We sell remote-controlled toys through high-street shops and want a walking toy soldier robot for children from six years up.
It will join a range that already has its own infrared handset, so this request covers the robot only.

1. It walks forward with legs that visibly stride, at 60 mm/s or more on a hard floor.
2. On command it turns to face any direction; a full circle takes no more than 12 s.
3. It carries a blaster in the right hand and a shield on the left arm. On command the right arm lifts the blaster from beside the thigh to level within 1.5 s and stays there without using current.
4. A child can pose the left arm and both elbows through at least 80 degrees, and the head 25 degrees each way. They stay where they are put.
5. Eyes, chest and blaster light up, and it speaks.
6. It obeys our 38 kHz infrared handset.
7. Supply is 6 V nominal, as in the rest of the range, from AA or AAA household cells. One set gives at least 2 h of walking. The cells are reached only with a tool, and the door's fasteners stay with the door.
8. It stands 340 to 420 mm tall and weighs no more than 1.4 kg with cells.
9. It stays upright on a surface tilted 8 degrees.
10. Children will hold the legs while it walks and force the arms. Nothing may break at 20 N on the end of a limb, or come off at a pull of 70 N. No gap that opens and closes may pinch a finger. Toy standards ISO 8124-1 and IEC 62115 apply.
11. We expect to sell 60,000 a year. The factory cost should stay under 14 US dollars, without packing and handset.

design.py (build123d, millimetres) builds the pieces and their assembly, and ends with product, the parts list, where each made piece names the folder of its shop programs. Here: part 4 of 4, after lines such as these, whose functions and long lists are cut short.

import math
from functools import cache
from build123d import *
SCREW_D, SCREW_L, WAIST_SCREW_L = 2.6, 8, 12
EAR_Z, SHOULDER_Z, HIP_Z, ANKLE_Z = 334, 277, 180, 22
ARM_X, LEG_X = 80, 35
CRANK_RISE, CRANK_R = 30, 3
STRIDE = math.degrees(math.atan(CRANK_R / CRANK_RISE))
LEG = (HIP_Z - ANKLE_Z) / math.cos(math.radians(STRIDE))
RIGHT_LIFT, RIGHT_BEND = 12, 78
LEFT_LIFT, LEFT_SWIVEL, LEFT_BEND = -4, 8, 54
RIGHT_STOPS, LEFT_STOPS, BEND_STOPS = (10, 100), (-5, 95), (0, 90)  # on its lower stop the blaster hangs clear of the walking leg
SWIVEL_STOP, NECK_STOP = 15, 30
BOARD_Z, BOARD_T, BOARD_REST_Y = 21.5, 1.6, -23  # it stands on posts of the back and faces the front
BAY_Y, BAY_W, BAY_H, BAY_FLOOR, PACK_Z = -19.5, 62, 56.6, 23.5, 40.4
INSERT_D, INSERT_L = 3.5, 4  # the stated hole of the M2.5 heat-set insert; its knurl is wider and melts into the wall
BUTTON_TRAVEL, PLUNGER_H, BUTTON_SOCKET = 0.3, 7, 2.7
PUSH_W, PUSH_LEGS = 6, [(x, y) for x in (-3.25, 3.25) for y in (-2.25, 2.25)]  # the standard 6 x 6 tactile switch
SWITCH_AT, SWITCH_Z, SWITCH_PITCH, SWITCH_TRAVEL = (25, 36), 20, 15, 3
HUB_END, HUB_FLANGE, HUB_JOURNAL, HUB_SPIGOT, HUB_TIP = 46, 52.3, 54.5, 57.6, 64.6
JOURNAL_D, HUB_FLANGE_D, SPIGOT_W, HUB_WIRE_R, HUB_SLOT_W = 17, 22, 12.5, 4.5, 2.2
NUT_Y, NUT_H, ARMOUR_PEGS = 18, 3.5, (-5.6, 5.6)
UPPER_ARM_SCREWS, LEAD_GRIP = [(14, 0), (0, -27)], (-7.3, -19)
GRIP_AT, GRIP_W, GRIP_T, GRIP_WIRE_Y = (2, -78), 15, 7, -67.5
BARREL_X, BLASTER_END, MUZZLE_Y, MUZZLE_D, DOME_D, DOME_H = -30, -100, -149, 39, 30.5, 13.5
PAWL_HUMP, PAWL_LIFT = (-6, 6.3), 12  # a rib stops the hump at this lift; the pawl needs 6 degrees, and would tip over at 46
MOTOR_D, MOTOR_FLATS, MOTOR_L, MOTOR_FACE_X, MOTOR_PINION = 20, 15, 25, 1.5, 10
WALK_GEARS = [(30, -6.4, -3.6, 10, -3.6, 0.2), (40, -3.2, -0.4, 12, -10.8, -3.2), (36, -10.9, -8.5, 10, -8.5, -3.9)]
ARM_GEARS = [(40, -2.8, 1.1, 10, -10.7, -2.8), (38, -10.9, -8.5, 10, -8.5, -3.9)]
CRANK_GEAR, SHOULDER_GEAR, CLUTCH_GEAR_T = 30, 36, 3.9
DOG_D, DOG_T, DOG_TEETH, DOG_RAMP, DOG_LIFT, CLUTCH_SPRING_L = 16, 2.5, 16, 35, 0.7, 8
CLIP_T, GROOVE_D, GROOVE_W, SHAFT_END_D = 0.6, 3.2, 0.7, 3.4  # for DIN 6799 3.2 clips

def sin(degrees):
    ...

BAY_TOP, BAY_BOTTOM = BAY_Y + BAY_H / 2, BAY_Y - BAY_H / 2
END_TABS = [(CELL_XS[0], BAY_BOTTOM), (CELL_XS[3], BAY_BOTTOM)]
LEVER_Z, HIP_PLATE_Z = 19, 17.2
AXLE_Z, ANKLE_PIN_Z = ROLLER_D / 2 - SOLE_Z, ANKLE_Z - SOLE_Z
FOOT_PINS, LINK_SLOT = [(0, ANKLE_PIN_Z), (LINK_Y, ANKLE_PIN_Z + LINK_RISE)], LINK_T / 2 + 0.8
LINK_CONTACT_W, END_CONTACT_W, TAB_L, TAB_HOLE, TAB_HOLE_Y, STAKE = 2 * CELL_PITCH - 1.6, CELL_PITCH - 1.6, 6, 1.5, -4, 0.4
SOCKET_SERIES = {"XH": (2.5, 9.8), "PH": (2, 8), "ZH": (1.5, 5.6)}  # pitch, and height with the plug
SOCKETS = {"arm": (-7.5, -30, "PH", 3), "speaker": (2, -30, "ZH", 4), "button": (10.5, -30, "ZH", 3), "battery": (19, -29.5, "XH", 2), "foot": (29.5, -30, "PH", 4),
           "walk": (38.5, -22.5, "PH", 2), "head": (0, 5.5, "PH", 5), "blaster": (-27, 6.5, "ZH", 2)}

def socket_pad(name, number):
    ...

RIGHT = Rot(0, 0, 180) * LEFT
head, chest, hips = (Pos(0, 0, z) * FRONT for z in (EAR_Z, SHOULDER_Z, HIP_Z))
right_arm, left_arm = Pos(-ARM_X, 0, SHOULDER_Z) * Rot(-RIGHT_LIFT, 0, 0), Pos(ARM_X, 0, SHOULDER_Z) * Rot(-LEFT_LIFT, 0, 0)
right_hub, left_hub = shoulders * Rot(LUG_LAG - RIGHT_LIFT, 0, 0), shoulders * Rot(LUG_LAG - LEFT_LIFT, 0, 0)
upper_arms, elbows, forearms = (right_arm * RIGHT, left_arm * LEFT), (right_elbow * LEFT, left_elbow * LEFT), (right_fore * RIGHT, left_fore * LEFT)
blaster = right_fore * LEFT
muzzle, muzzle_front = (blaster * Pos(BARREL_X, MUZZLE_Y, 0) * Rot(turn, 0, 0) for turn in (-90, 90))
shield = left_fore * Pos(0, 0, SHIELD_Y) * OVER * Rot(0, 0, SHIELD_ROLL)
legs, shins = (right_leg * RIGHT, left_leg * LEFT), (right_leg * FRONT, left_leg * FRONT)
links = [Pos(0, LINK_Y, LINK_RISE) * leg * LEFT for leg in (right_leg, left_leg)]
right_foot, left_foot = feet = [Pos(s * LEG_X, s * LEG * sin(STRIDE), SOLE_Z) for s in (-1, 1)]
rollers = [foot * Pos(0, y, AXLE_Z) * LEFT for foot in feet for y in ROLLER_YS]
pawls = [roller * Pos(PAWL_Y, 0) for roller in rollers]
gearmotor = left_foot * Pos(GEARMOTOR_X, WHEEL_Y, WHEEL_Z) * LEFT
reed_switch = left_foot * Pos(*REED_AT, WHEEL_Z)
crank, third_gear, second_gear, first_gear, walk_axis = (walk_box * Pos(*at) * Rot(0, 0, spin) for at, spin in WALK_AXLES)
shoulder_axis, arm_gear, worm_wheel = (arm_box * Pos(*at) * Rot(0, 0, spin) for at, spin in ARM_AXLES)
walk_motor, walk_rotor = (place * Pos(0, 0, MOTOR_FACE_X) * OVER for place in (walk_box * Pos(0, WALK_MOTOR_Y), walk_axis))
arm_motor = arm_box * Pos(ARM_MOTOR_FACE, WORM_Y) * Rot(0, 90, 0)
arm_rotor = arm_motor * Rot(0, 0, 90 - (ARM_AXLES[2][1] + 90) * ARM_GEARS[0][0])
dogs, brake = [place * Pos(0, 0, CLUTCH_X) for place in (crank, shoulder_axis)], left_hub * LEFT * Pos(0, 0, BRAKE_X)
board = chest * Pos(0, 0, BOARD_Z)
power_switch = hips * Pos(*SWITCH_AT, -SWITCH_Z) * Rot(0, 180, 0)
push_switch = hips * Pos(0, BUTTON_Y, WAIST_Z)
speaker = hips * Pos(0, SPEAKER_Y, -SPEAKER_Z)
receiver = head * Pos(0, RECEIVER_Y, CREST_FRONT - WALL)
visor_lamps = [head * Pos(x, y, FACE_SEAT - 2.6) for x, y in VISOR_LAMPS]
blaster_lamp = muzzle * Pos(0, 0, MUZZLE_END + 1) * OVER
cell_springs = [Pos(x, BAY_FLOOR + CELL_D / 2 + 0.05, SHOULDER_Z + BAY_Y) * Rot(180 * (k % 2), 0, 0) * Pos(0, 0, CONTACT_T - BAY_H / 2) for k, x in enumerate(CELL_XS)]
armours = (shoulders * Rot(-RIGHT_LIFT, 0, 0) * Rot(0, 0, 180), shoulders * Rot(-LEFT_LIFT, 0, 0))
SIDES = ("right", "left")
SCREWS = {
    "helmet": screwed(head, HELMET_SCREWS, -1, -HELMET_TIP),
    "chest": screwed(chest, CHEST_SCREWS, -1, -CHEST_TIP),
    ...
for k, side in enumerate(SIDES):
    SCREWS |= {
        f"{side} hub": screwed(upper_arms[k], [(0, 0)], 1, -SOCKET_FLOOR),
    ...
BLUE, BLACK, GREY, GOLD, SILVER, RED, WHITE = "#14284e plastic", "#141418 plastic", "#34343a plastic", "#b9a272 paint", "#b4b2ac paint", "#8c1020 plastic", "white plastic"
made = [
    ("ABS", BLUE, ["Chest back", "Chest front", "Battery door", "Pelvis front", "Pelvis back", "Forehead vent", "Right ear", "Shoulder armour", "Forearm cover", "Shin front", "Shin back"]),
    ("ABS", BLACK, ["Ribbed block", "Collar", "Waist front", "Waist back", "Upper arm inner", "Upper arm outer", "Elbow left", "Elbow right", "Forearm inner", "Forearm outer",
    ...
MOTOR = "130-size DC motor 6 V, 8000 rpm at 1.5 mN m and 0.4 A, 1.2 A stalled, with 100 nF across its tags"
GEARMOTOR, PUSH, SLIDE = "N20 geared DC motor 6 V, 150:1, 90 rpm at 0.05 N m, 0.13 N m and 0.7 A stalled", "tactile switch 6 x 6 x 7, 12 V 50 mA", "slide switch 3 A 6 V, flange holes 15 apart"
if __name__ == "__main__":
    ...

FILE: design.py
    bought = {
        "Screw": {"bought": f"TAPPING {SCREW_D}x{SCREW_L}"},
        "Waist screw": {"bought": f"TAPPING {SCREW_D}x{WAIST_SCREW_L}"},
        "Switch screw": {"bought": "TAPPING 2.2x5"},
        "Armour screw": {"bought": "ISO7045 M2.5x10"},
        "Armour nut": {"bought": f"nylon-insert lock nut M2.5, 5 across flats, {NUT_H} high", "material": "cold-heading steel C10C", "finish": "zinc steel", "grams": 0.3,
                       "threads": [{"male": False, "d": 2.5, "pitch": 0.45, "from": [0, 0, 0], "to": [0, 0, NUT_H]}]},
        "Door screw": {"bought": "ISO7045 M2.5x6"},
        "Door screw retainer": {"bought": "retaining washer for M2.5, nylon, 4.6 x 0.5", "material": "PA6", "finish": WHITE, "grams": 0.01,
                                "threads": [{"male": False, "d": 2.5, "pitch": 0.45, "from": [0, 0, 0], "to": [0, 0, 0.5]}]},
        "Door insert": {"bought": f"INSERT M2.5x{INSERT_L}"},
        "Clip": {"bought": f"DIN6799 {GROOVE_D}"},
        "Magnet": {"bought": "MAGNET 4x2"},
        "Reed switch": {"bought": "reed switch, moulded, 2.5 x 2.5 x 10, normally open, 20 AT, 0.5 A", "finish": "black plastic", "grams": 0.2},
        "Cell": {"bought": "CELL AA", "grams": 23},
        "Visor LED": {"bought": "LED 3", "finish": "red"},
        "Blaster LED": {"bought": "LED 5", "finish": "red"},
        "Motor": {"bought": MOTOR, "finish": "zinc steel", "grams": 17},
        "Motor rotor": {"bought": MOTOR, "finish": "steel", "grams": 0.8},
        "Motor pinion": {"bought": "motor pinion, module 0.5, 10 teeth, bore 2", "material": "brass C360", "finish": "brass", "grams": 0.8},
        "Worm": {"bought": "worm, module 0.5, one start, 7 x 11, bore 2", "material": "brass C360", "finish": "brass", "grams": 2.2},
        "Turning gearmotor": {"bought": GEARMOTOR, "finish": "zinc steel", "grams": 9},
        "Turning gearmotor shaft": {"bought": GEARMOTOR, "finish": "steel", "grams": 0.7},
        "Speaker": {"bought": "speaker 29 mm, 8 ohm 0.5 W", "finish": "zinc steel", "grams": 7},
        "Infrared receiver": {"bought": "infrared receiver 38 kHz, 3.3 V", "finish": "black plastic", "grams": 0.4},
        "Push switch": {"bought": PUSH, "finish": "black plastic", "grams": 0.3},
        "Push switch plunger": {"bought": PUSH, "finish": "black plastic", "grams": 0.05},
        "Power switch": {"bought": SLIDE, "finish": "zinc steel", "grams": 1.5},
        "Power switch slider": {"bought": SLIDE, "finish": "black plastic", "grams": 0.15},
    }
    pieces = {name: {"folder": name.lower().replace(" ", "_"), "material": material, "finish": finish} for material, finish, names in made for name in names} | bought
    for name in ("Link contact", "End contact"):
        pieces[name]["set"] = True

    X, Y, UP = Vector(1, 0, 0), Vector(0, 1, 0), Vector(0, 0, 1)
    FORWARD_SWING = -X

    def at(place, *point):
        return (place * Pos(*point)).position

    def way(place, *direction):
        return at(place, *direction) - place.position

    def one(*names, k=0):
        return [f"{name}-{k + 1}" for name in names]

    def several(name, *numbers):
        return [f"{name}-{n}" for n in numbers]

    def screws(*sets):
        owners = [name for name, places in SCREWS.items() for _ in places]
        return [f"Screw-{n + 1}" for n, name in enumerate(owners) if name in sets]

    def hinge(name, on, moves, place, axis, *limits, **words):
        return {"name": name, "type": "hinge", "on": on, "moves": moves, "at": place.position, "axis": axis, **({"range": limits} if limits else {}), **words}

    def put(names, direction=None, travel=30):
        return {"put": names} | ({"from": direction, "travel": travel} if direction else {})

    def group(name, *steps):
        return {"group": name, "steps": list(steps)}

    def fastened(kind, base, *names):
        return [[name, base, kind] for name in names]

    # ------------------------------------------------------------ Torso, head and gear trains

    clutches = [("crank clutch", "crank", "Crank gear-1"), ("shoulder clutch", "right arm", "Shoulder gear-1")]
    bodies = {
        "torso": ["Chest back-1"],
        "head": one("Helmet front", "Helmet back", "Face mask", "Visor", "Forehead vent", "Crest window", "Right ear", "Antenna ear", "Infrared receiver") + several("Visor LED", 1, 2) + screws("helmet"),
        "crank": one("Crankshaft", "Clutch spring", "Clutch sleeve") + several("Clip", 1, 2) + several("Crank", 1, 2), "crank gear": ["Crank gear-1"],
        "third gear": ["Third walk gear-1"], "second gear": ["Second walk gear-1"], "first gear": ["First walk gear-1"], "walk rotor": ["Motor rotor-1", "Motor pinion-1"],
        "shoulder gear": ["Shoulder gear-1"], "arm gear": ["Arm gear-1"], "worm wheel": ["Worm wheel-1"], "arm rotor": ["Motor rotor-2", "Worm-1"],
        **{f"{name} dog": [f"Clutch dog-{n + 1}"] for n, (name, *_) in enumerate(clutches)},
        "turning wheel": one("Turning gearmotor shaft", "Turning wheel", "Turning tyre", "Magnet"),
        "button": one("Button", "Push switch plunger"), "slider": ["Power switch slider-1"],
    }
    joints = [
        hinge("crank", "torso", "crank", crank, X),
        *[hinge(name, "torso", name, place, X) for name, place in (("crank gear", crank), ("third gear", third_gear), ("second gear", second_gear), ("first gear", first_gear), ("walk rotor", walk_axis),
                                                                   ("shoulder gear", shoulder_axis), ("arm gear", arm_gear), ("worm wheel", worm_wheel))],
        hinge("arm rotor", "torso", "arm rotor", arm_rotor, Y),
        hinge("neck", "torso", "head", head, UP, -NECK_STOP, NECK_STOP, holds_by=["Friction pad-3", "Helmet back-1"]),
        hinge("right shoulder", "torso", "right arm", right_arm, FORWARD_SWING, *(stop - RIGHT_LIFT for stop in RIGHT_STOPS)),
        hinge("left shoulder", "torso", "left arm", left_arm, FORWARD_SWING, *(stop - LEFT_LIFT for stop in LEFT_STOPS), holds_by=["Friction washer-5", "Brake plate-1"]),
        *[{"name": name, "type": "slide", "on": shaft, "moves": f"{name} dog", "at": dog.position, "axis": X, "range": [0, DOG_LIFT]} for (name, shaft, _), dog in zip(clutches, dogs)],
        {"name": "button", "type": "slide", "on": "torso", "moves": "button", "at": push_switch.position, "axis": Y, "range": [0, BUTTON_TRAVEL], "holds_by": ["Push switch plunger-1", "Push switch-1"]},
        {"name": "power", "type": "slide", "on": "torso", "moves": "slider", "at": power_switch.position, "axis": X, "range": [0, SWITCH_TRAVEL], "holds_by": ["Power switch slider-1", "Power switch-1"]},
    ]
    stops = [{"joint": "neck", "at": s * NECK_STOP, "between": ["Helmet front-1", "Chest front-1"]} for s in (1, -1)]
    stops += [{"joint": f"{side} shoulder", "at": stop - lift, "between": [f"Shoulder hub-{k + 1}", shell]}
              for k, (side, lift, ends) in enumerate(zip(SIDES, (RIGHT_LIFT, LEFT_LIFT), (RIGHT_STOPS, LEFT_STOPS))) for stop, shell in zip(ends, ("Chest back-1", "Chest front-1"))]
    meshes = [  # the two of ratio 1 and -1 are the clutches, which slip when a limb is held
        ("crank gear", "crank", 1, "Crank gear-1", "Clutch dog-1"),
        ("third gear", "crank gear", -CRANK_GEAR / WALK_GEARS[2][3], "Third walk gear-1", "Crank gear-1"),
        ("second gear", "third gear", -WALK_GEARS[2][0] / WALK_GEARS[1][3], "Second walk gear-1", "Third walk gear-1"),
        ("first gear", "second gear", -WALK_GEARS[1][0] / WALK_GEARS[0][3], "First walk gear-1", "Second walk gear-1"),
        ("walk rotor", "first gear", -WALK_GEARS[0][0] / MOTOR_PINION, "Motor pinion-1", "First walk gear-1"),
        ("shoulder gear", "right shoulder", -1, "Shoulder gear-1", "Clutch dog-2"),
        ("arm gear", "shoulder gear", -SHOULDER_GEAR / ARM_GEARS[1][3], "Arm gear-1", "Shoulder gear-1"),
        ("worm wheel", "arm gear", -ARM_GEARS[1][0] / ARM_GEARS[0][3], "Worm wheel-1", "Arm gear-1"),
        ("arm rotor", "worm wheel", -ARM_GEARS[0][0], "Worm-1", "Worm wheel-1"),
    ]
    sprung_contacts = ("End contact-1", "Link contact-1", "Link contact-3", "Link contact-2")
    joins = [  # the glue between mouldings is solvent cement
        *fastened("glue", "Helmet front-1", *one("Face mask", "Visor", "Forehead vent", "Crest window", "Right ear", "Antenna ear", "Infrared receiver"), *several("Visor LED", 1, 2)),
        *fastened("glue", "Chest front-1", *one("Picture frame", "Lens bezel"), *several("Ribbed block", 1, 2)),
        *fastened("glue", "Waist front-1", "Waist panel-1", "Push switch-1"), ["Buckle-1", "Pelvis front-1", "glue"], ["Speaker-1", "Pelvis back-1", "glue"], ["Friction pad-3", "Chest back-1", "press"],
        *fastened("stake", "Chest back-1", *sprung_contacts, "End contact-2"), *[[f"Cell spring-{n + 1}", plate, "solder"] for n, plate in enumerate(sprung_contacts)],
        *fastened("press", "Chest back-1", *several("Door insert", 1, 2)),
        *fastened("press", "Crankshaft-1", *several("Crank", 1, 2)), ["Motor pinion-1", "Motor rotor-1", "press"], ["Worm-1", "Motor rotor-2", "press"],
        *fastened("press", "Walk gearbox left-1", *one("Hip shaft", "Link shaft", "Motor")), ["Shoulder hub-1", "Shoulder shaft-1", "press"], ["Shoulder hub-2", "Brake shaft-1", "press"],
        ["Turning wheel-1", "Turning gearmotor shaft-1", "press"], ["Turning tyre-1", "Turning wheel-1", "press"], ["Magnet-1", "Turning wheel-1", "glue"], ["Reed switch-1", "Left sole-1", "glue"],
        *fastened("glue", "Muzzle-1", "Muzzle ring-1", "Blaster LED-1"),
        *fastened("glue", "Shield-1", *one("Shield grip", "Shield handle", "Shield plate")),
    ]
    loops, wheels = [], []
    followers = [{"joint": name, "between": [f"Clutch dog-{n + 1}", face], "toward": -1} for n, (name, _, face) in enumerate(clutches)]
    order = [
        group("walk rotor", put(one("Motor", "Motor rotor")), put(["Motor pinion-1"], -X)),
        *[group(name, put(one(shaft)), put([f"Clip-{2 * n + 2}"], way(dogs[n], -1, 0, 0)), *[put([copy], -X, 50) for copy in (*one("Clutch sleeve", "Clutch spring", "Clutch dog", k=n), face)],
                put([f"Clip-{2 * n + 1}"], way(dogs[n], -1, 0, 0))) for n, ((name, _, face), shaft) in enumerate(zip(clutches, ("Crankshaft", "Shoulder shaft")))],
        group("brake", put(["Brake shaft-1"]), put(["Clip-6"], way(brake, -1, 0, 0)), *[put([copy], -X, 50) for copy in ("Brake collar-1", "Friction washer-5", "Brake plate-1")], put(["Clip-5"], way(brake, -1, 0, 0))),
        group("walk gearbox", put(["Walk gearbox left-1"]), put(["@walk rotor"], -X, 50), put(several("Gear pin", 1, 2, 3), -X), put(["Crank-2"], X), put(["@crank clutch"], -X, 40),
              *[put(one(name), -X) for name in ("Second walk gear", "First walk gear", "Third walk gear", "Walk gearbox right")],
              put(screws("walk box"), X), put(["Crank-1"], -X), put(one("Hip shaft", "Link shaft"), X, 80)),
        group("arm rotor", put(one("Motor", "Motor rotor", k=1)), put(["Worm-1"], Y)),
        group("arm gearbox", put(["Arm gearbox left-1"]), put(["@arm rotor"], -X), put(several("Gear pin", 4, 5), -X), put(["Shaft bush-2"], -X), put(["@shoulder clutch"], -X, 40),
              *[put(one(name), -X, 40) for name in ("Worm wheel", "Arm gear", "Shaft bush", "Arm gearbox right")], put(screws("arm box"), X)),
        group("muzzle", put(["Muzzle-1"]), put(["Blaster LED-1"], way(muzzle, 0, 0, 1)), put(["Dome-1"], way(muzzle, 0, 0, -1)), put(["Muzzle ring-1"], way(muzzle, 0, 0, -1))),
        group("blaster", put(["Blaster right-1"]), put(["@muzzle"], X, 40), put(["Blaster left-1"], X), put(screws("blaster"), X)),
        group("turning drive", put(one("Turning gearmotor", "Turning gearmotor shaft")), put(["Turning wheel-1"], X), put(["Turning tyre-1"], X), put(["Magnet-1"], X)),
    ]

    # ------------------------------------------------------------ Arms and legs

    in_hand = (one("Blaster left", "Blaster right", "Muzzle", "Muzzle ring", "Dome", "Blaster LED") + screws("blaster"), one("Shield grip", "Shield", "Shield handle", "Shield plate"))
    on_hub = (["Shoulder shaft-1", "Clutch sleeve-2", "Clutch spring-2"] + several("Shaft bush", 1, 2), ["Brake shaft-1", "Brake collar-1", "Friction washer-5"])
    for k, (side, s, swivel, bend) in enumerate((("right", -1, 0, RIGHT_BEND), ("left", 1, LEFT_SWIVEL, LEFT_BEND))):
        outward, out_of_elbow = X * s, way(forearms[k], 0, 0, 1)
        fist, sole = one(f"{side.title()} fist inner", f"{side.title()} fist outer"), one(f"{side.title()} sole")
        washers, (inner, outer) = several("Friction washer", 2 * k + 1, 2 * k + 2), one("Upper arm inner", "Upper arm outer", k=k)
        raised = {"after": {"left shoulder": 60}} if k else {}  # the shield then clears the thigh
        bodies |= {
            f"{side} arm": one("Shoulder hub", "Shoulder armour", "Armour screw", "Armour nut", "Friction pad", k=k) + [inner, outer] + screws(f"{side} hub", f"{side} upper arm") + on_hub[k]
                           + several("Clip", 2 * k + 3, 2 * k + 4),
            f"{side} elbow": one("Elbow left", "Elbow right", k=k) + washers,
            f"{side} forearm": one("Forearm inner", "Forearm outer", "Forearm cover", k=k) + fist + screws(f"{side} forearm", f"{side} fist") + in_hand[k],
            f"{side} leg": one("Leg inner", "Leg outer", "Shin front", "Shin back", k=k) + screws(f"{side} leg", f"{side} shin"),
            f"{side} link": one("Leg link", k=k),
            f"{side} foot": one("Foot upper", "Ankle pin", "Link pin", "Ballast", k=k) + sole + screws(f"{side} foot") + several("Axle", 2 * k + 1, 2 * k + 2, 2 * k + 5, 2 * k + 6) + one("Turning gearmotor", "Reed switch") * k,
        }
        swing = (-STRIDE - s * STRIDE, STRIDE - s * STRIDE)
        joints += [
            hinge(f"{side} swivel", f"{side} arm", f"{side} elbow", elbows[k], way(elbows[k], 0, 1, 0), -SWIVEL_STOP - swivel, SWIVEL_STOP - swivel, holds_by=[f"Friction pad-{k + 1}", f"Elbow {side}-{k + 1}"], **raised),
            hinge(f"{side} elbow", f"{side} elbow", f"{side} forearm", elbows[k], way(elbows[k], 0, 0, -1), *(stop - bend for stop in BEND_STOPS), holds_by=[washers[1 - k], f"Forearm outer-{k + 1}"], **raised),
            hinge(f"{side} hip", "torso", f"{side} leg", legs[k], X, *swing),
            hinge(f"{side} link", "torso", f"{side} link", links[k], X, *swing),
            hinge(f"{side} ankle", f"{side} leg", f"{side} foot", feet[k] * Pos(0, 0, ANKLE_PIN_Z), -X, *swing),
        ]
        stops += [{"joint": f"{side} elbow", "at": stop - bend, "between": [f"Forearm outer-{k + 1}", f"Elbow {side}-{k + 1}"]} for stop in BEND_STOPS]
        stops += [{"joint": f"{side} swivel", "at": turn * SWIVEL_STOP - swivel, "between": [f"Elbow {half}-{k + 1}", outer if half == side else inner]} for turn, half in ((1, "left"), (-1, "right"))]
        loops += [{"between": [f"{side} leg", "crank"], "type": "slot", "at": at(crank, -s * CRANK_R, 0, s * (LEG_X - LEVER_Z + 1.5)), "axis": X, "along": way(legs[k], 0, 1, 0)},
                  {"between": [f"{side} link", f"{side} foot"], "at": at(feet[k], 0, *FOOT_PINS[1]), "axis": X}]
        joins += [[f"Elbow left-{k + 1}", f"Elbow right-{k + 1}", "glue"], [f"Forearm cover-{k + 1}", f"Forearm outer-{k + 1}", "glue"], [f"Friction pad-{k + 1}", outer, "press"]]
        for n, end in enumerate(("front", "rear"), 2 * k):
            roller, pawl = f"{side} {end} roller", f"{side} {end} pawl"
            bodies |= {roller: one("Roller", "Roller tyre", k=n), pawl: one("Pawl", k=n)}
            joints += [hinge(roller, f"{side} foot", roller, rollers[n], X), hinge(pawl, f"{side} foot", pawl, pawls[n], -X, 0, PAWL_LIFT)]
            stops += [{"joint": pawl, "at": PAWL_LIFT, "between": [f"Pawl-{n + 1}", f"Foot upper-{k + 1}"]}]
            joins += [[f"Roller tyre-{n + 1}", f"Roller-{n + 1}", "press"]]
            wheels += [[roller, f"Roller tyre-{n + 1}"]]
            followers += [{"joint": pawl, "between": one("Pawl", "Roller", k=n), "toward": -1}]
            order += [group(roller, put(one("Roller", k=n)), put(one("Roller tyre", k=n), -X), put(one("Axle", k=n), X)), group(pawl, put(one("Pawl", k=n)), put(one("Axle", k=n + 4), X))]
        order += [
            group(f"{side} link", put(one("Leg link", k=k)), put(one("Link pin", k=k), X)),
            group(f"{side} foot", put(sole), *[put([f"@{side} {end} {name}"], UP) for name in ("roller", "pawl") for end in ("front", "rear")], *[put([name], UP) for name in ("@turning drive", "Reed switch-1")] * k,
                  put(one("Ballast", k=k), UP), put([f"@{side} link"], UP), put(one("Ankle pin", k=k), UP), {"put": one("Foot upper", k=k), "path": [UP * 20, way(legs[k], 0, LEG, 0) + Y * 6]}, put(screws(f"{side} foot"), -UP)),
            group(f"{side} leg", put(one("Leg inner", k=k)), put([f"@{side} foot"], outward, 70), put(one("Leg outer", k=k), outward, 50), put(screws(f"{side} leg"), -outward, 40),
                  put(one("Shin front", k=k), way(shins[k], 0, 0, 1), 70), put(one("Shin back", k=k), way(shins[k], 0, 0, -1), 60), put(screws(f"{side} shin"), way(shins[k], 0, 0, -1), 40)),
            group(f"{side} fist", put(fist[1:]), put(["Shield grip-1" if k else "@blaster"], -out_of_elbow, 40), put(fist[:1], -out_of_elbow, 40), put(screws(f"{side} fist"), -out_of_elbow)),
            group(f"{side} elbow", put(one("Elbow left", k=k)), put(one("Elbow right", k=k), way(elbows[k], 0, 0, -1))),
            group(f"{side} forearm", put(one("Forearm outer", k=k)), put([washers[1 - k]], -out_of_elbow), put([f"@{side} elbow"], -out_of_elbow), put([washers[k]], -out_of_elbow),
                  put([f"@{side} fist"], -out_of_elbow, 40), put(one("Forearm inner", k=k), -out_of_elbow, 40), put(screws(f"{side} forearm"), -out_of_elbow), put(one("Forearm cover", k=k), out_of_elbow, 40)),
            group(f"{side} arm shell", put([outer]), put(one("Friction pad", k=k), -outward)),
            group(f"{side} arm", put([inner]), put(one("Shoulder hub", k=k), -outward), put(screws(f"{side} hub"), outward), put(one("Armour nut", k=k), outward), put([f"@{side} forearm"], outward, 60),
                  put([f"@{side} arm shell"], outward, 40), put(screws(f"{side} upper arm"), -outward, 40),
                  put(["@brake" if k else "@arm gearbox"], -outward)),
        ]
    # Each turn of this wheel lifts the left foot by 2 mm and swings the robot up to 48 degrees about the right one; the joint is only the wheel's
    joints += [hinge("turn", "left foot", "turning wheel", gearmotor, -X)]
    order += [
        group("head", put(["Helmet front-1"]), put(several("Visor LED", 1, 2) + ["Infrared receiver-1"], Y), put(["Helmet back-1"], Y, 50), put(screws("helmet"), Y, 50),
              put(["Right ear-1"], -X), put(["Antenna ear-1"], X), put(one("Visor", "Forehead vent", "Crest window"), -Y), put(["Face mask-1"], -Y), put(["Collar-1"], -UP)),
        group("waist back", put(["Waist back-1"]), put(one("Power switch", "Power switch slider"), -Y), put(several("Switch screw", 1, 2), -Y)),
        group("pelvis back", put(["Pelvis back-1"]), put(["Speaker-1"], -Y, 50)),
        *[group(f"contact {n + 1}", put([plate]), put(one("Cell spring", k=n), way(cell_springs[n], 0, 0, 1))) for n, plate in enumerate(sprung_contacts)],
        group("chest back", put(["Chest back-1"]), put(several("Door insert", 1, 2) + ["End contact-2"], Y), *[put([f"@contact {n}"], Y) for n in (1, 2, 3, 4)], put(["Friction pad-3"], -Y)),
        group("door", put(["Battery door-1"]), put(several("Door screw", 1, 2), Y), put(several("Door screw retainer", 1, 2), -Y)),
        group("waist front", put(["Waist front-1"]), put(one("Push switch", "Push switch plunger"), -Y), put(["Button-1"], -Y), put(["Waist panel-1"], -Y)),
        group("pelvis front", put(["Pelvis front-1"]), put(["Buckle-1"], -Y)),
        group("chest front", put(["Chest front-1"]), put(one("Picture film", "Chest lens"), -Y), put(one("Picture window", "Lens bezel"), -Y), put(["Picture frame-1"], -Y)),
        group("shield", put(["Shield-1"]), put(["Shield handle-1"], way(shield, 0, 0, 1)), put(["Shield plate-1"], way(shield, 0, 0, -1))),
        put(["@walk gearbox"]), put(["@right leg"], -X, 60), put(["@left leg"], X, 60),
        put(["@waist back"], Y, 50), put(["@pelvis back"], Y, 60), put(["@chest back"], Y, 60), put(screws("walk ears"), -Y, 50),
        put(["@right arm"], -Y, 80), put(screws("arm ears"), -Y, 60), put(["@left arm"], -Y, 80), put(["@head"], -Y, 80),
        put(["Main board-1"], -Y, 200), put(screws("board"), -Y, 40), put(["@waist front"], -Y, 200),  # all leads are plugged in now, from the open front
        put(["@pelvis front"], -Y, 200), put(["@chest front"], -Y, 200), put(screws("chest") + several("Waist screw", 1, 2, 3, 4), Y, 70),
        {"put": several("Ribbed block", 1, 2), "path": [UP * 4, -Y * 60]},
        *[put([f"{name}-{k + 1}"], way(armours[k], 0, 0, 1), 60) for k in (0, 1) for name in ("Shoulder armour", "Armour screw")],
        put(["@shield"], way(shield, 0, 0, 1)), put(several("Cell", 1, 2, 3, 4), Y), put(["@door"], Y),
    ]

    # ------------------------------------------------------------ Leads

    LEAD_D, WORLD = 0.9, Location()

    def on(body, place, *points):
        return [(body, at(place, *point)) for point in points]

    def lead(colour, points):
        spots = [spot for _, spot in points]
        legs_of_way = [(b - a).normalized() for a, b in zip(spots, spots[1:])]
        headings = [(a + b).normalized() for a, b in zip(legs_of_way[:1] + legs_of_way, legs_of_way + legs_of_way[-1:])]
        return {"d": LEAD_D, "finish": f"{colour} plastic", "through": [[body, spot, heading] for (body, spot), heading in zip(points, headings)]}

    def plug(socket, number):
        return on("torso", board, *[(*socket_pad(socket, number), BOARD_T + height) for height in (0, SOCKET_SERIES[SOCKETS[socket][2]][1])])

    def twin(socket, route, ends, pins=(1, 2), colours=("red", "black")):
        """Two leads side by side, from a socket to the two tags of a part."""
        return [lead(colour, plug(socket, number) + [(body, spot + Vector(1, 1, 1) * (0.35 - 0.7 * n)) for body, spot in route] + end) for n, (colour, end, number) in enumerate(zip(colours, ends, pins))]

    def inside(*points):
        return on("torso", WORLD, *points)

    def under_the_board(x):
        """From a plug of the lowest row, round the board's edge."""
        return inside((x, -35.3, 244.8), (x, -32.5, 242), (x, -26, 240.5))

    def down_the_leg(ahead):
        way_down = (inside((23, -15, 222), (24, -14, 200), (28, -15, 186)) + on("left leg", legs[1], (-12, -6, -1.5), (-10.5, -16, 0), (-9, -50, 0), (-9, -110, 0), (-7, -128, 0))
                    + on("left foot", left_foot, (0, -5.4, 33), (0, -5.4, 25)))
        return [(body, spot - Y * ahead) for body, spot in way_down]

    down_the_arm = (inside((-30.5, -32.5, 283.5), (-37, -30.5, 283), (-40.5, -22, 282.5), (-43, -13, 282.5), (-42.6, -5.5, 283.3))
                    + on("right arm", right_hub * RIGHT, *[(0, HUB_WIRE_R + 0.2, z) for z in (HUB_END, HUB_JOURNAL, HUB_TIP, HUB_TIP + 4)])
                    + on("right arm", upper_arms[0], (-2, -2, -4.5), (-6.5, -11, -1.8), (*LEAD_GRIP, -1.5), (-7, -28, 0), (-1.5, -35.5, 0), (0, -41, 0)) + on("right elbow", elbows[0], (-0.7, 12, 0), (-3.7, 8, 0), (-7.3, 4, 0), (-10, -0.3, 0))
                    + on("right forearm", blaster, (0, -16, 0), (-4, -25, 0), (-7.5, -36, 0), (-2, -47, 0), (0, -53, 0), (-0.5, -60, 0), (-6, -66, 0), (-13, GRIP_WIRE_Y, 0), (-20, GRIP_WIRE_Y, 0), (-27, -73, 0), (-30, -82, 0)))

    def up_the_neck(x, y):
        return inside((x, -34, 285.5), (x, -31, 288.6), (x, -22, 288.8), (x, -11, 286), (x, y - 2.5, 286.5), (x, y, 291)) + on("head", head, (x, -36, -y), (x, -28, -y))

    # Supply: four AA cells, 6 V, 2.5 A at most, through the slide switch, which is the stop and cuts the drives, to J1, the polarity guard Q1, Q2 and a 1.5 A resettable fuse.
    # 6 V rail: the MOSFET bridge Q5-Q8 (4 A) to J3, the arm motor, and Q3 (5 A) to J2, the walking motor (each 0.4 A, 1.2 A stalled); Q4 to J4.1-2, the turning motor (0.7 A stalled);
    # Q10 to J7, the blaster's LED (12 mA); Q9 to J8.4-5, the visor's two LEDs (18 mA).
    # 3.3 V rail from U1, 0.8 A: controller U2; voice chip U3, and its push-pull stage Q12-Q15 (0.4 W) to J5, the speaker; J6, the waist button; J4.3-4, the reed switch that parks the turning wheel;
    # J8.1-3, the infrared receiver; the lens's LED on the board. The ratchets let it walk forward and turn left only, so those two motors are not reversed.
    # All leads are 26 AWG (2.2 A). There are no brakes or encoders: the controller times each move, and runs the arm to its stop.
    minus_tab, plus_tab = [(x, BAY_FLOOR + TAB_HOLE_Y, SHOULDER_Z + BAY_BOTTOM) for x, _ in END_TABS]
    cables = [
        lead("red", inside(plus_tab, (23.8, 16.5, 225.5), (24.7, 13.6, 221)) + on("torso", power_switch, (0, 0.5, -7))),
        lead("red", plug("battery", 1) + under_the_board(18.5) + inside((21.5, -17, 236), (24, -8, 229), (23.5, 1, 223)) + on("torso", power_switch, (3, 1, -12), (3, 0, -7))),
        lead("black", plug("battery", 2) + under_the_board(20) + inside((15, -18, 236), (4, -15.5, 232), (-10, -16, 229), (-22, -8, 226.5), (-23, 10, 227), minus_tab)),
        *twin("walk", inside((42, -33.5, 254.5), (46, -30, 255), (46, -20, 256), (42, -10.5, 257)), [on("torso", walk_motor, (x - 1, 0, -MOTOR_L - 9), (x, 0, -MOTOR_L - 2.5)) for x in (6.6, -6.6)]),
        *twin("arm", inside((-11, -34.8, 246), (-16, -34.8, 244.5)), [inside((-19, -33.4, 242)) + on("torso", arm_motor, (-6.6, 0, -MOTOR_L - 2.7)), inside((-23, -35.3, 243), (-31.5, -33.5, 241.5)) + on("torso", arm_motor, (6.6, 0, -MOTOR_L - 2.7))], (1, 3)),
        *twin("foot", under_the_board(31.5) + inside((27, -19, 234)) + down_the_leg(1.6) + on("left foot", left_foot, (4, -7, 20), (13, -6.5, 18.5), (19.8, -10, 14.2)),
              [on("left foot", reed_switch, (0.7, y + 3.5, 7.5), (0, y, 3.2)) for y in (-4, 4)], (3, 4), ("white", "black")),
        *twin("foot", under_the_board(27.5) + inside((24.5, -18, 234)) + down_the_leg(0) + on("left foot", left_foot, (-2.5, -6, 19.5), (-7.5, -6, 17), (-13, -7, 15.5)),
              [on("left foot", gearmotor, (0.7 * x + 3, 9.5, -24), (x, 3.3, -25.5)) for x in (3.5, -3.5)]),
        *twin("speaker", under_the_board(1) + inside((-4, -19, 235), (-11, -17.5, 228), (-19, -13, 223), (-22, 2, 222), (-16, 16, 219), (-5, 18, 208), (-1, 18, 200)),
              [on("torso", speaker, (x, 11.5, 8.5), (x, 10.5, 3.3)) for x in (-2.5, 2.5)], (1, 4), ("blue", "blue")),
        *twin("button", under_the_board(10.5) + inside((11, -20, 237), (9, -15.5, 232), (4, -16, 227)), [on("torso", push_switch, (x, y + 2, -9), (x, y, -3)) for x, y in PUSH_LEGS[2:]], (1, 3), ("yellow", "black")),
        *twin("blaster", down_the_arm, [on("right forearm", blaster_lamp, (x, 0, -8), (x, 0, -3.5)) for x in (1.25, -1.25)]),
        lead("red", plug("head", 5) + up_the_neck(3, 0) + on("head", head, (8, -17, 0), (10.5, -4, 0.5)) + on("head", visor_lamps[1], (1.25, -1.5, -8), (1.25, 0, -3.5))),
        lead("black", plug("head", 4) + up_the_neck(2, -2) + on("head", head, (7, -17, 2), (8, -4, 1)) + on("head", visor_lamps[1], (-1.25, -1.5, -8), (-1.25, 0, -3.5))),
        *[lead(colour, on("head", visor_lamps[1], (x, 0, -3.5)) + on("head", head, (x + 5, 7 + x, 4.5), (x, 7.5 + x, 3), (x - 5, 7 + x, 4.5)) + on("head", visor_lamps[0], (x, 0, -3.5))) for colour, x in (("red", 1.25), ("black", -1.25))],
        *[lead(colour, plug("head", 3 - n) + up_the_neck(0.5 - 1.5 * n, 0) + on("head", head, (-6.5 - n, -17, 0), (-5 - n, -2, -2), (2 - 2 * n, 20, 7)) + on("head", receiver, (2.5 - 2.5 * n, -11, -2), (2.5 - 2.5 * n, -7, -1.75)))
          for n, colour in enumerate(("orange", "black", "white"))],
    ]

    product = {
        "name": "Robot Sergeant, walking toy soldier",
        "yearly": 60000,
        "pieces": pieces,
        "bodies": bodies,
        "joins": joins,
        "joints": joints,
        "stops": stops,
        "loops": loops,
        "couples": [{"follows": follows, "drive": drive, "ratio": ratio, "between": copies} for follows, drive, ratio, *copies in meshes],
        "followers": followers,
        "springs": [{"copy": f"Clutch spring-{n + 1}", "from": [f"{name} dog", at(dogs[n], 0, 0, DOG_T)], "to": [shaft, at(dogs[n], 0, 0, DOG_T + CLUTCH_SPRING_L)]}
                    for n, (name, shaft, _) in enumerate(clutches)],
        "rolls": {"along": -Y, "wheels": wheels},
        # 1.5 mN m at 8000 rpm through 108:1 (four spur stages, 75%) and 547:1 (worm and two stages, 30%); both clutches slip at 0.3 N m
        "drives": [{"joint": "crank", "by": ["Motor-1", "Motor rotor-1"], "rated": 0.12, "peak": 0.3, "speed": 444},
                   {"joint": "right shoulder", "by": ["Motor-2", "Motor rotor-2"], "rated": 0.2, "peak": 0.3, "speed": 87},
                   {"joint": "turn", "by": ["Turning gearmotor-1", "Turning gearmotor shaft-1"], "rated": 0.05, "peak": 0.13, "speed": 540}],
        "tools": [{"on": "Dome-1", "at": at(muzzle_front, 0, 0, DOME_H), "payload_kg": 0}, {"on": "Shield-1", "at": shield.position, "payload_kg": 0}],  # it carries only its own blaster and shield
        "cables": cables,
        "order": order,
        "show": [{"move": {"right elbow": -RIGHT_BEND, "left shoulder": 20, "button": BUTTON_TRAVEL}, "seconds": 0.8},
                 {"move": {"crank": 720, "roll": 8 * LEG * sin(STRIDE), "button": 0}, "seconds": 1.7, "steady": True},
                 {"move": {"right shoulder": 90 - RIGHT_LIFT, "left shoulder": 55, "neck": -25}, "seconds": 1.1},
                 {"light": True, "seconds": 0.6},
                 {"move": {"turn": 360, "neck": 25, "left elbow": 30, "left swivel": -15, "right swivel": -10}, "seconds": 0.9},
                 {"move": {"right shoulder": 0, "right elbow": 0, "left shoulder": 0, "left elbow": 0, "left swivel": 0, "right swivel": 0, "neck": 0}, "seconds": 1.1}],
        "spec": {"size": [None, None, 380], "grams": 1100, "volts": 6},
    }
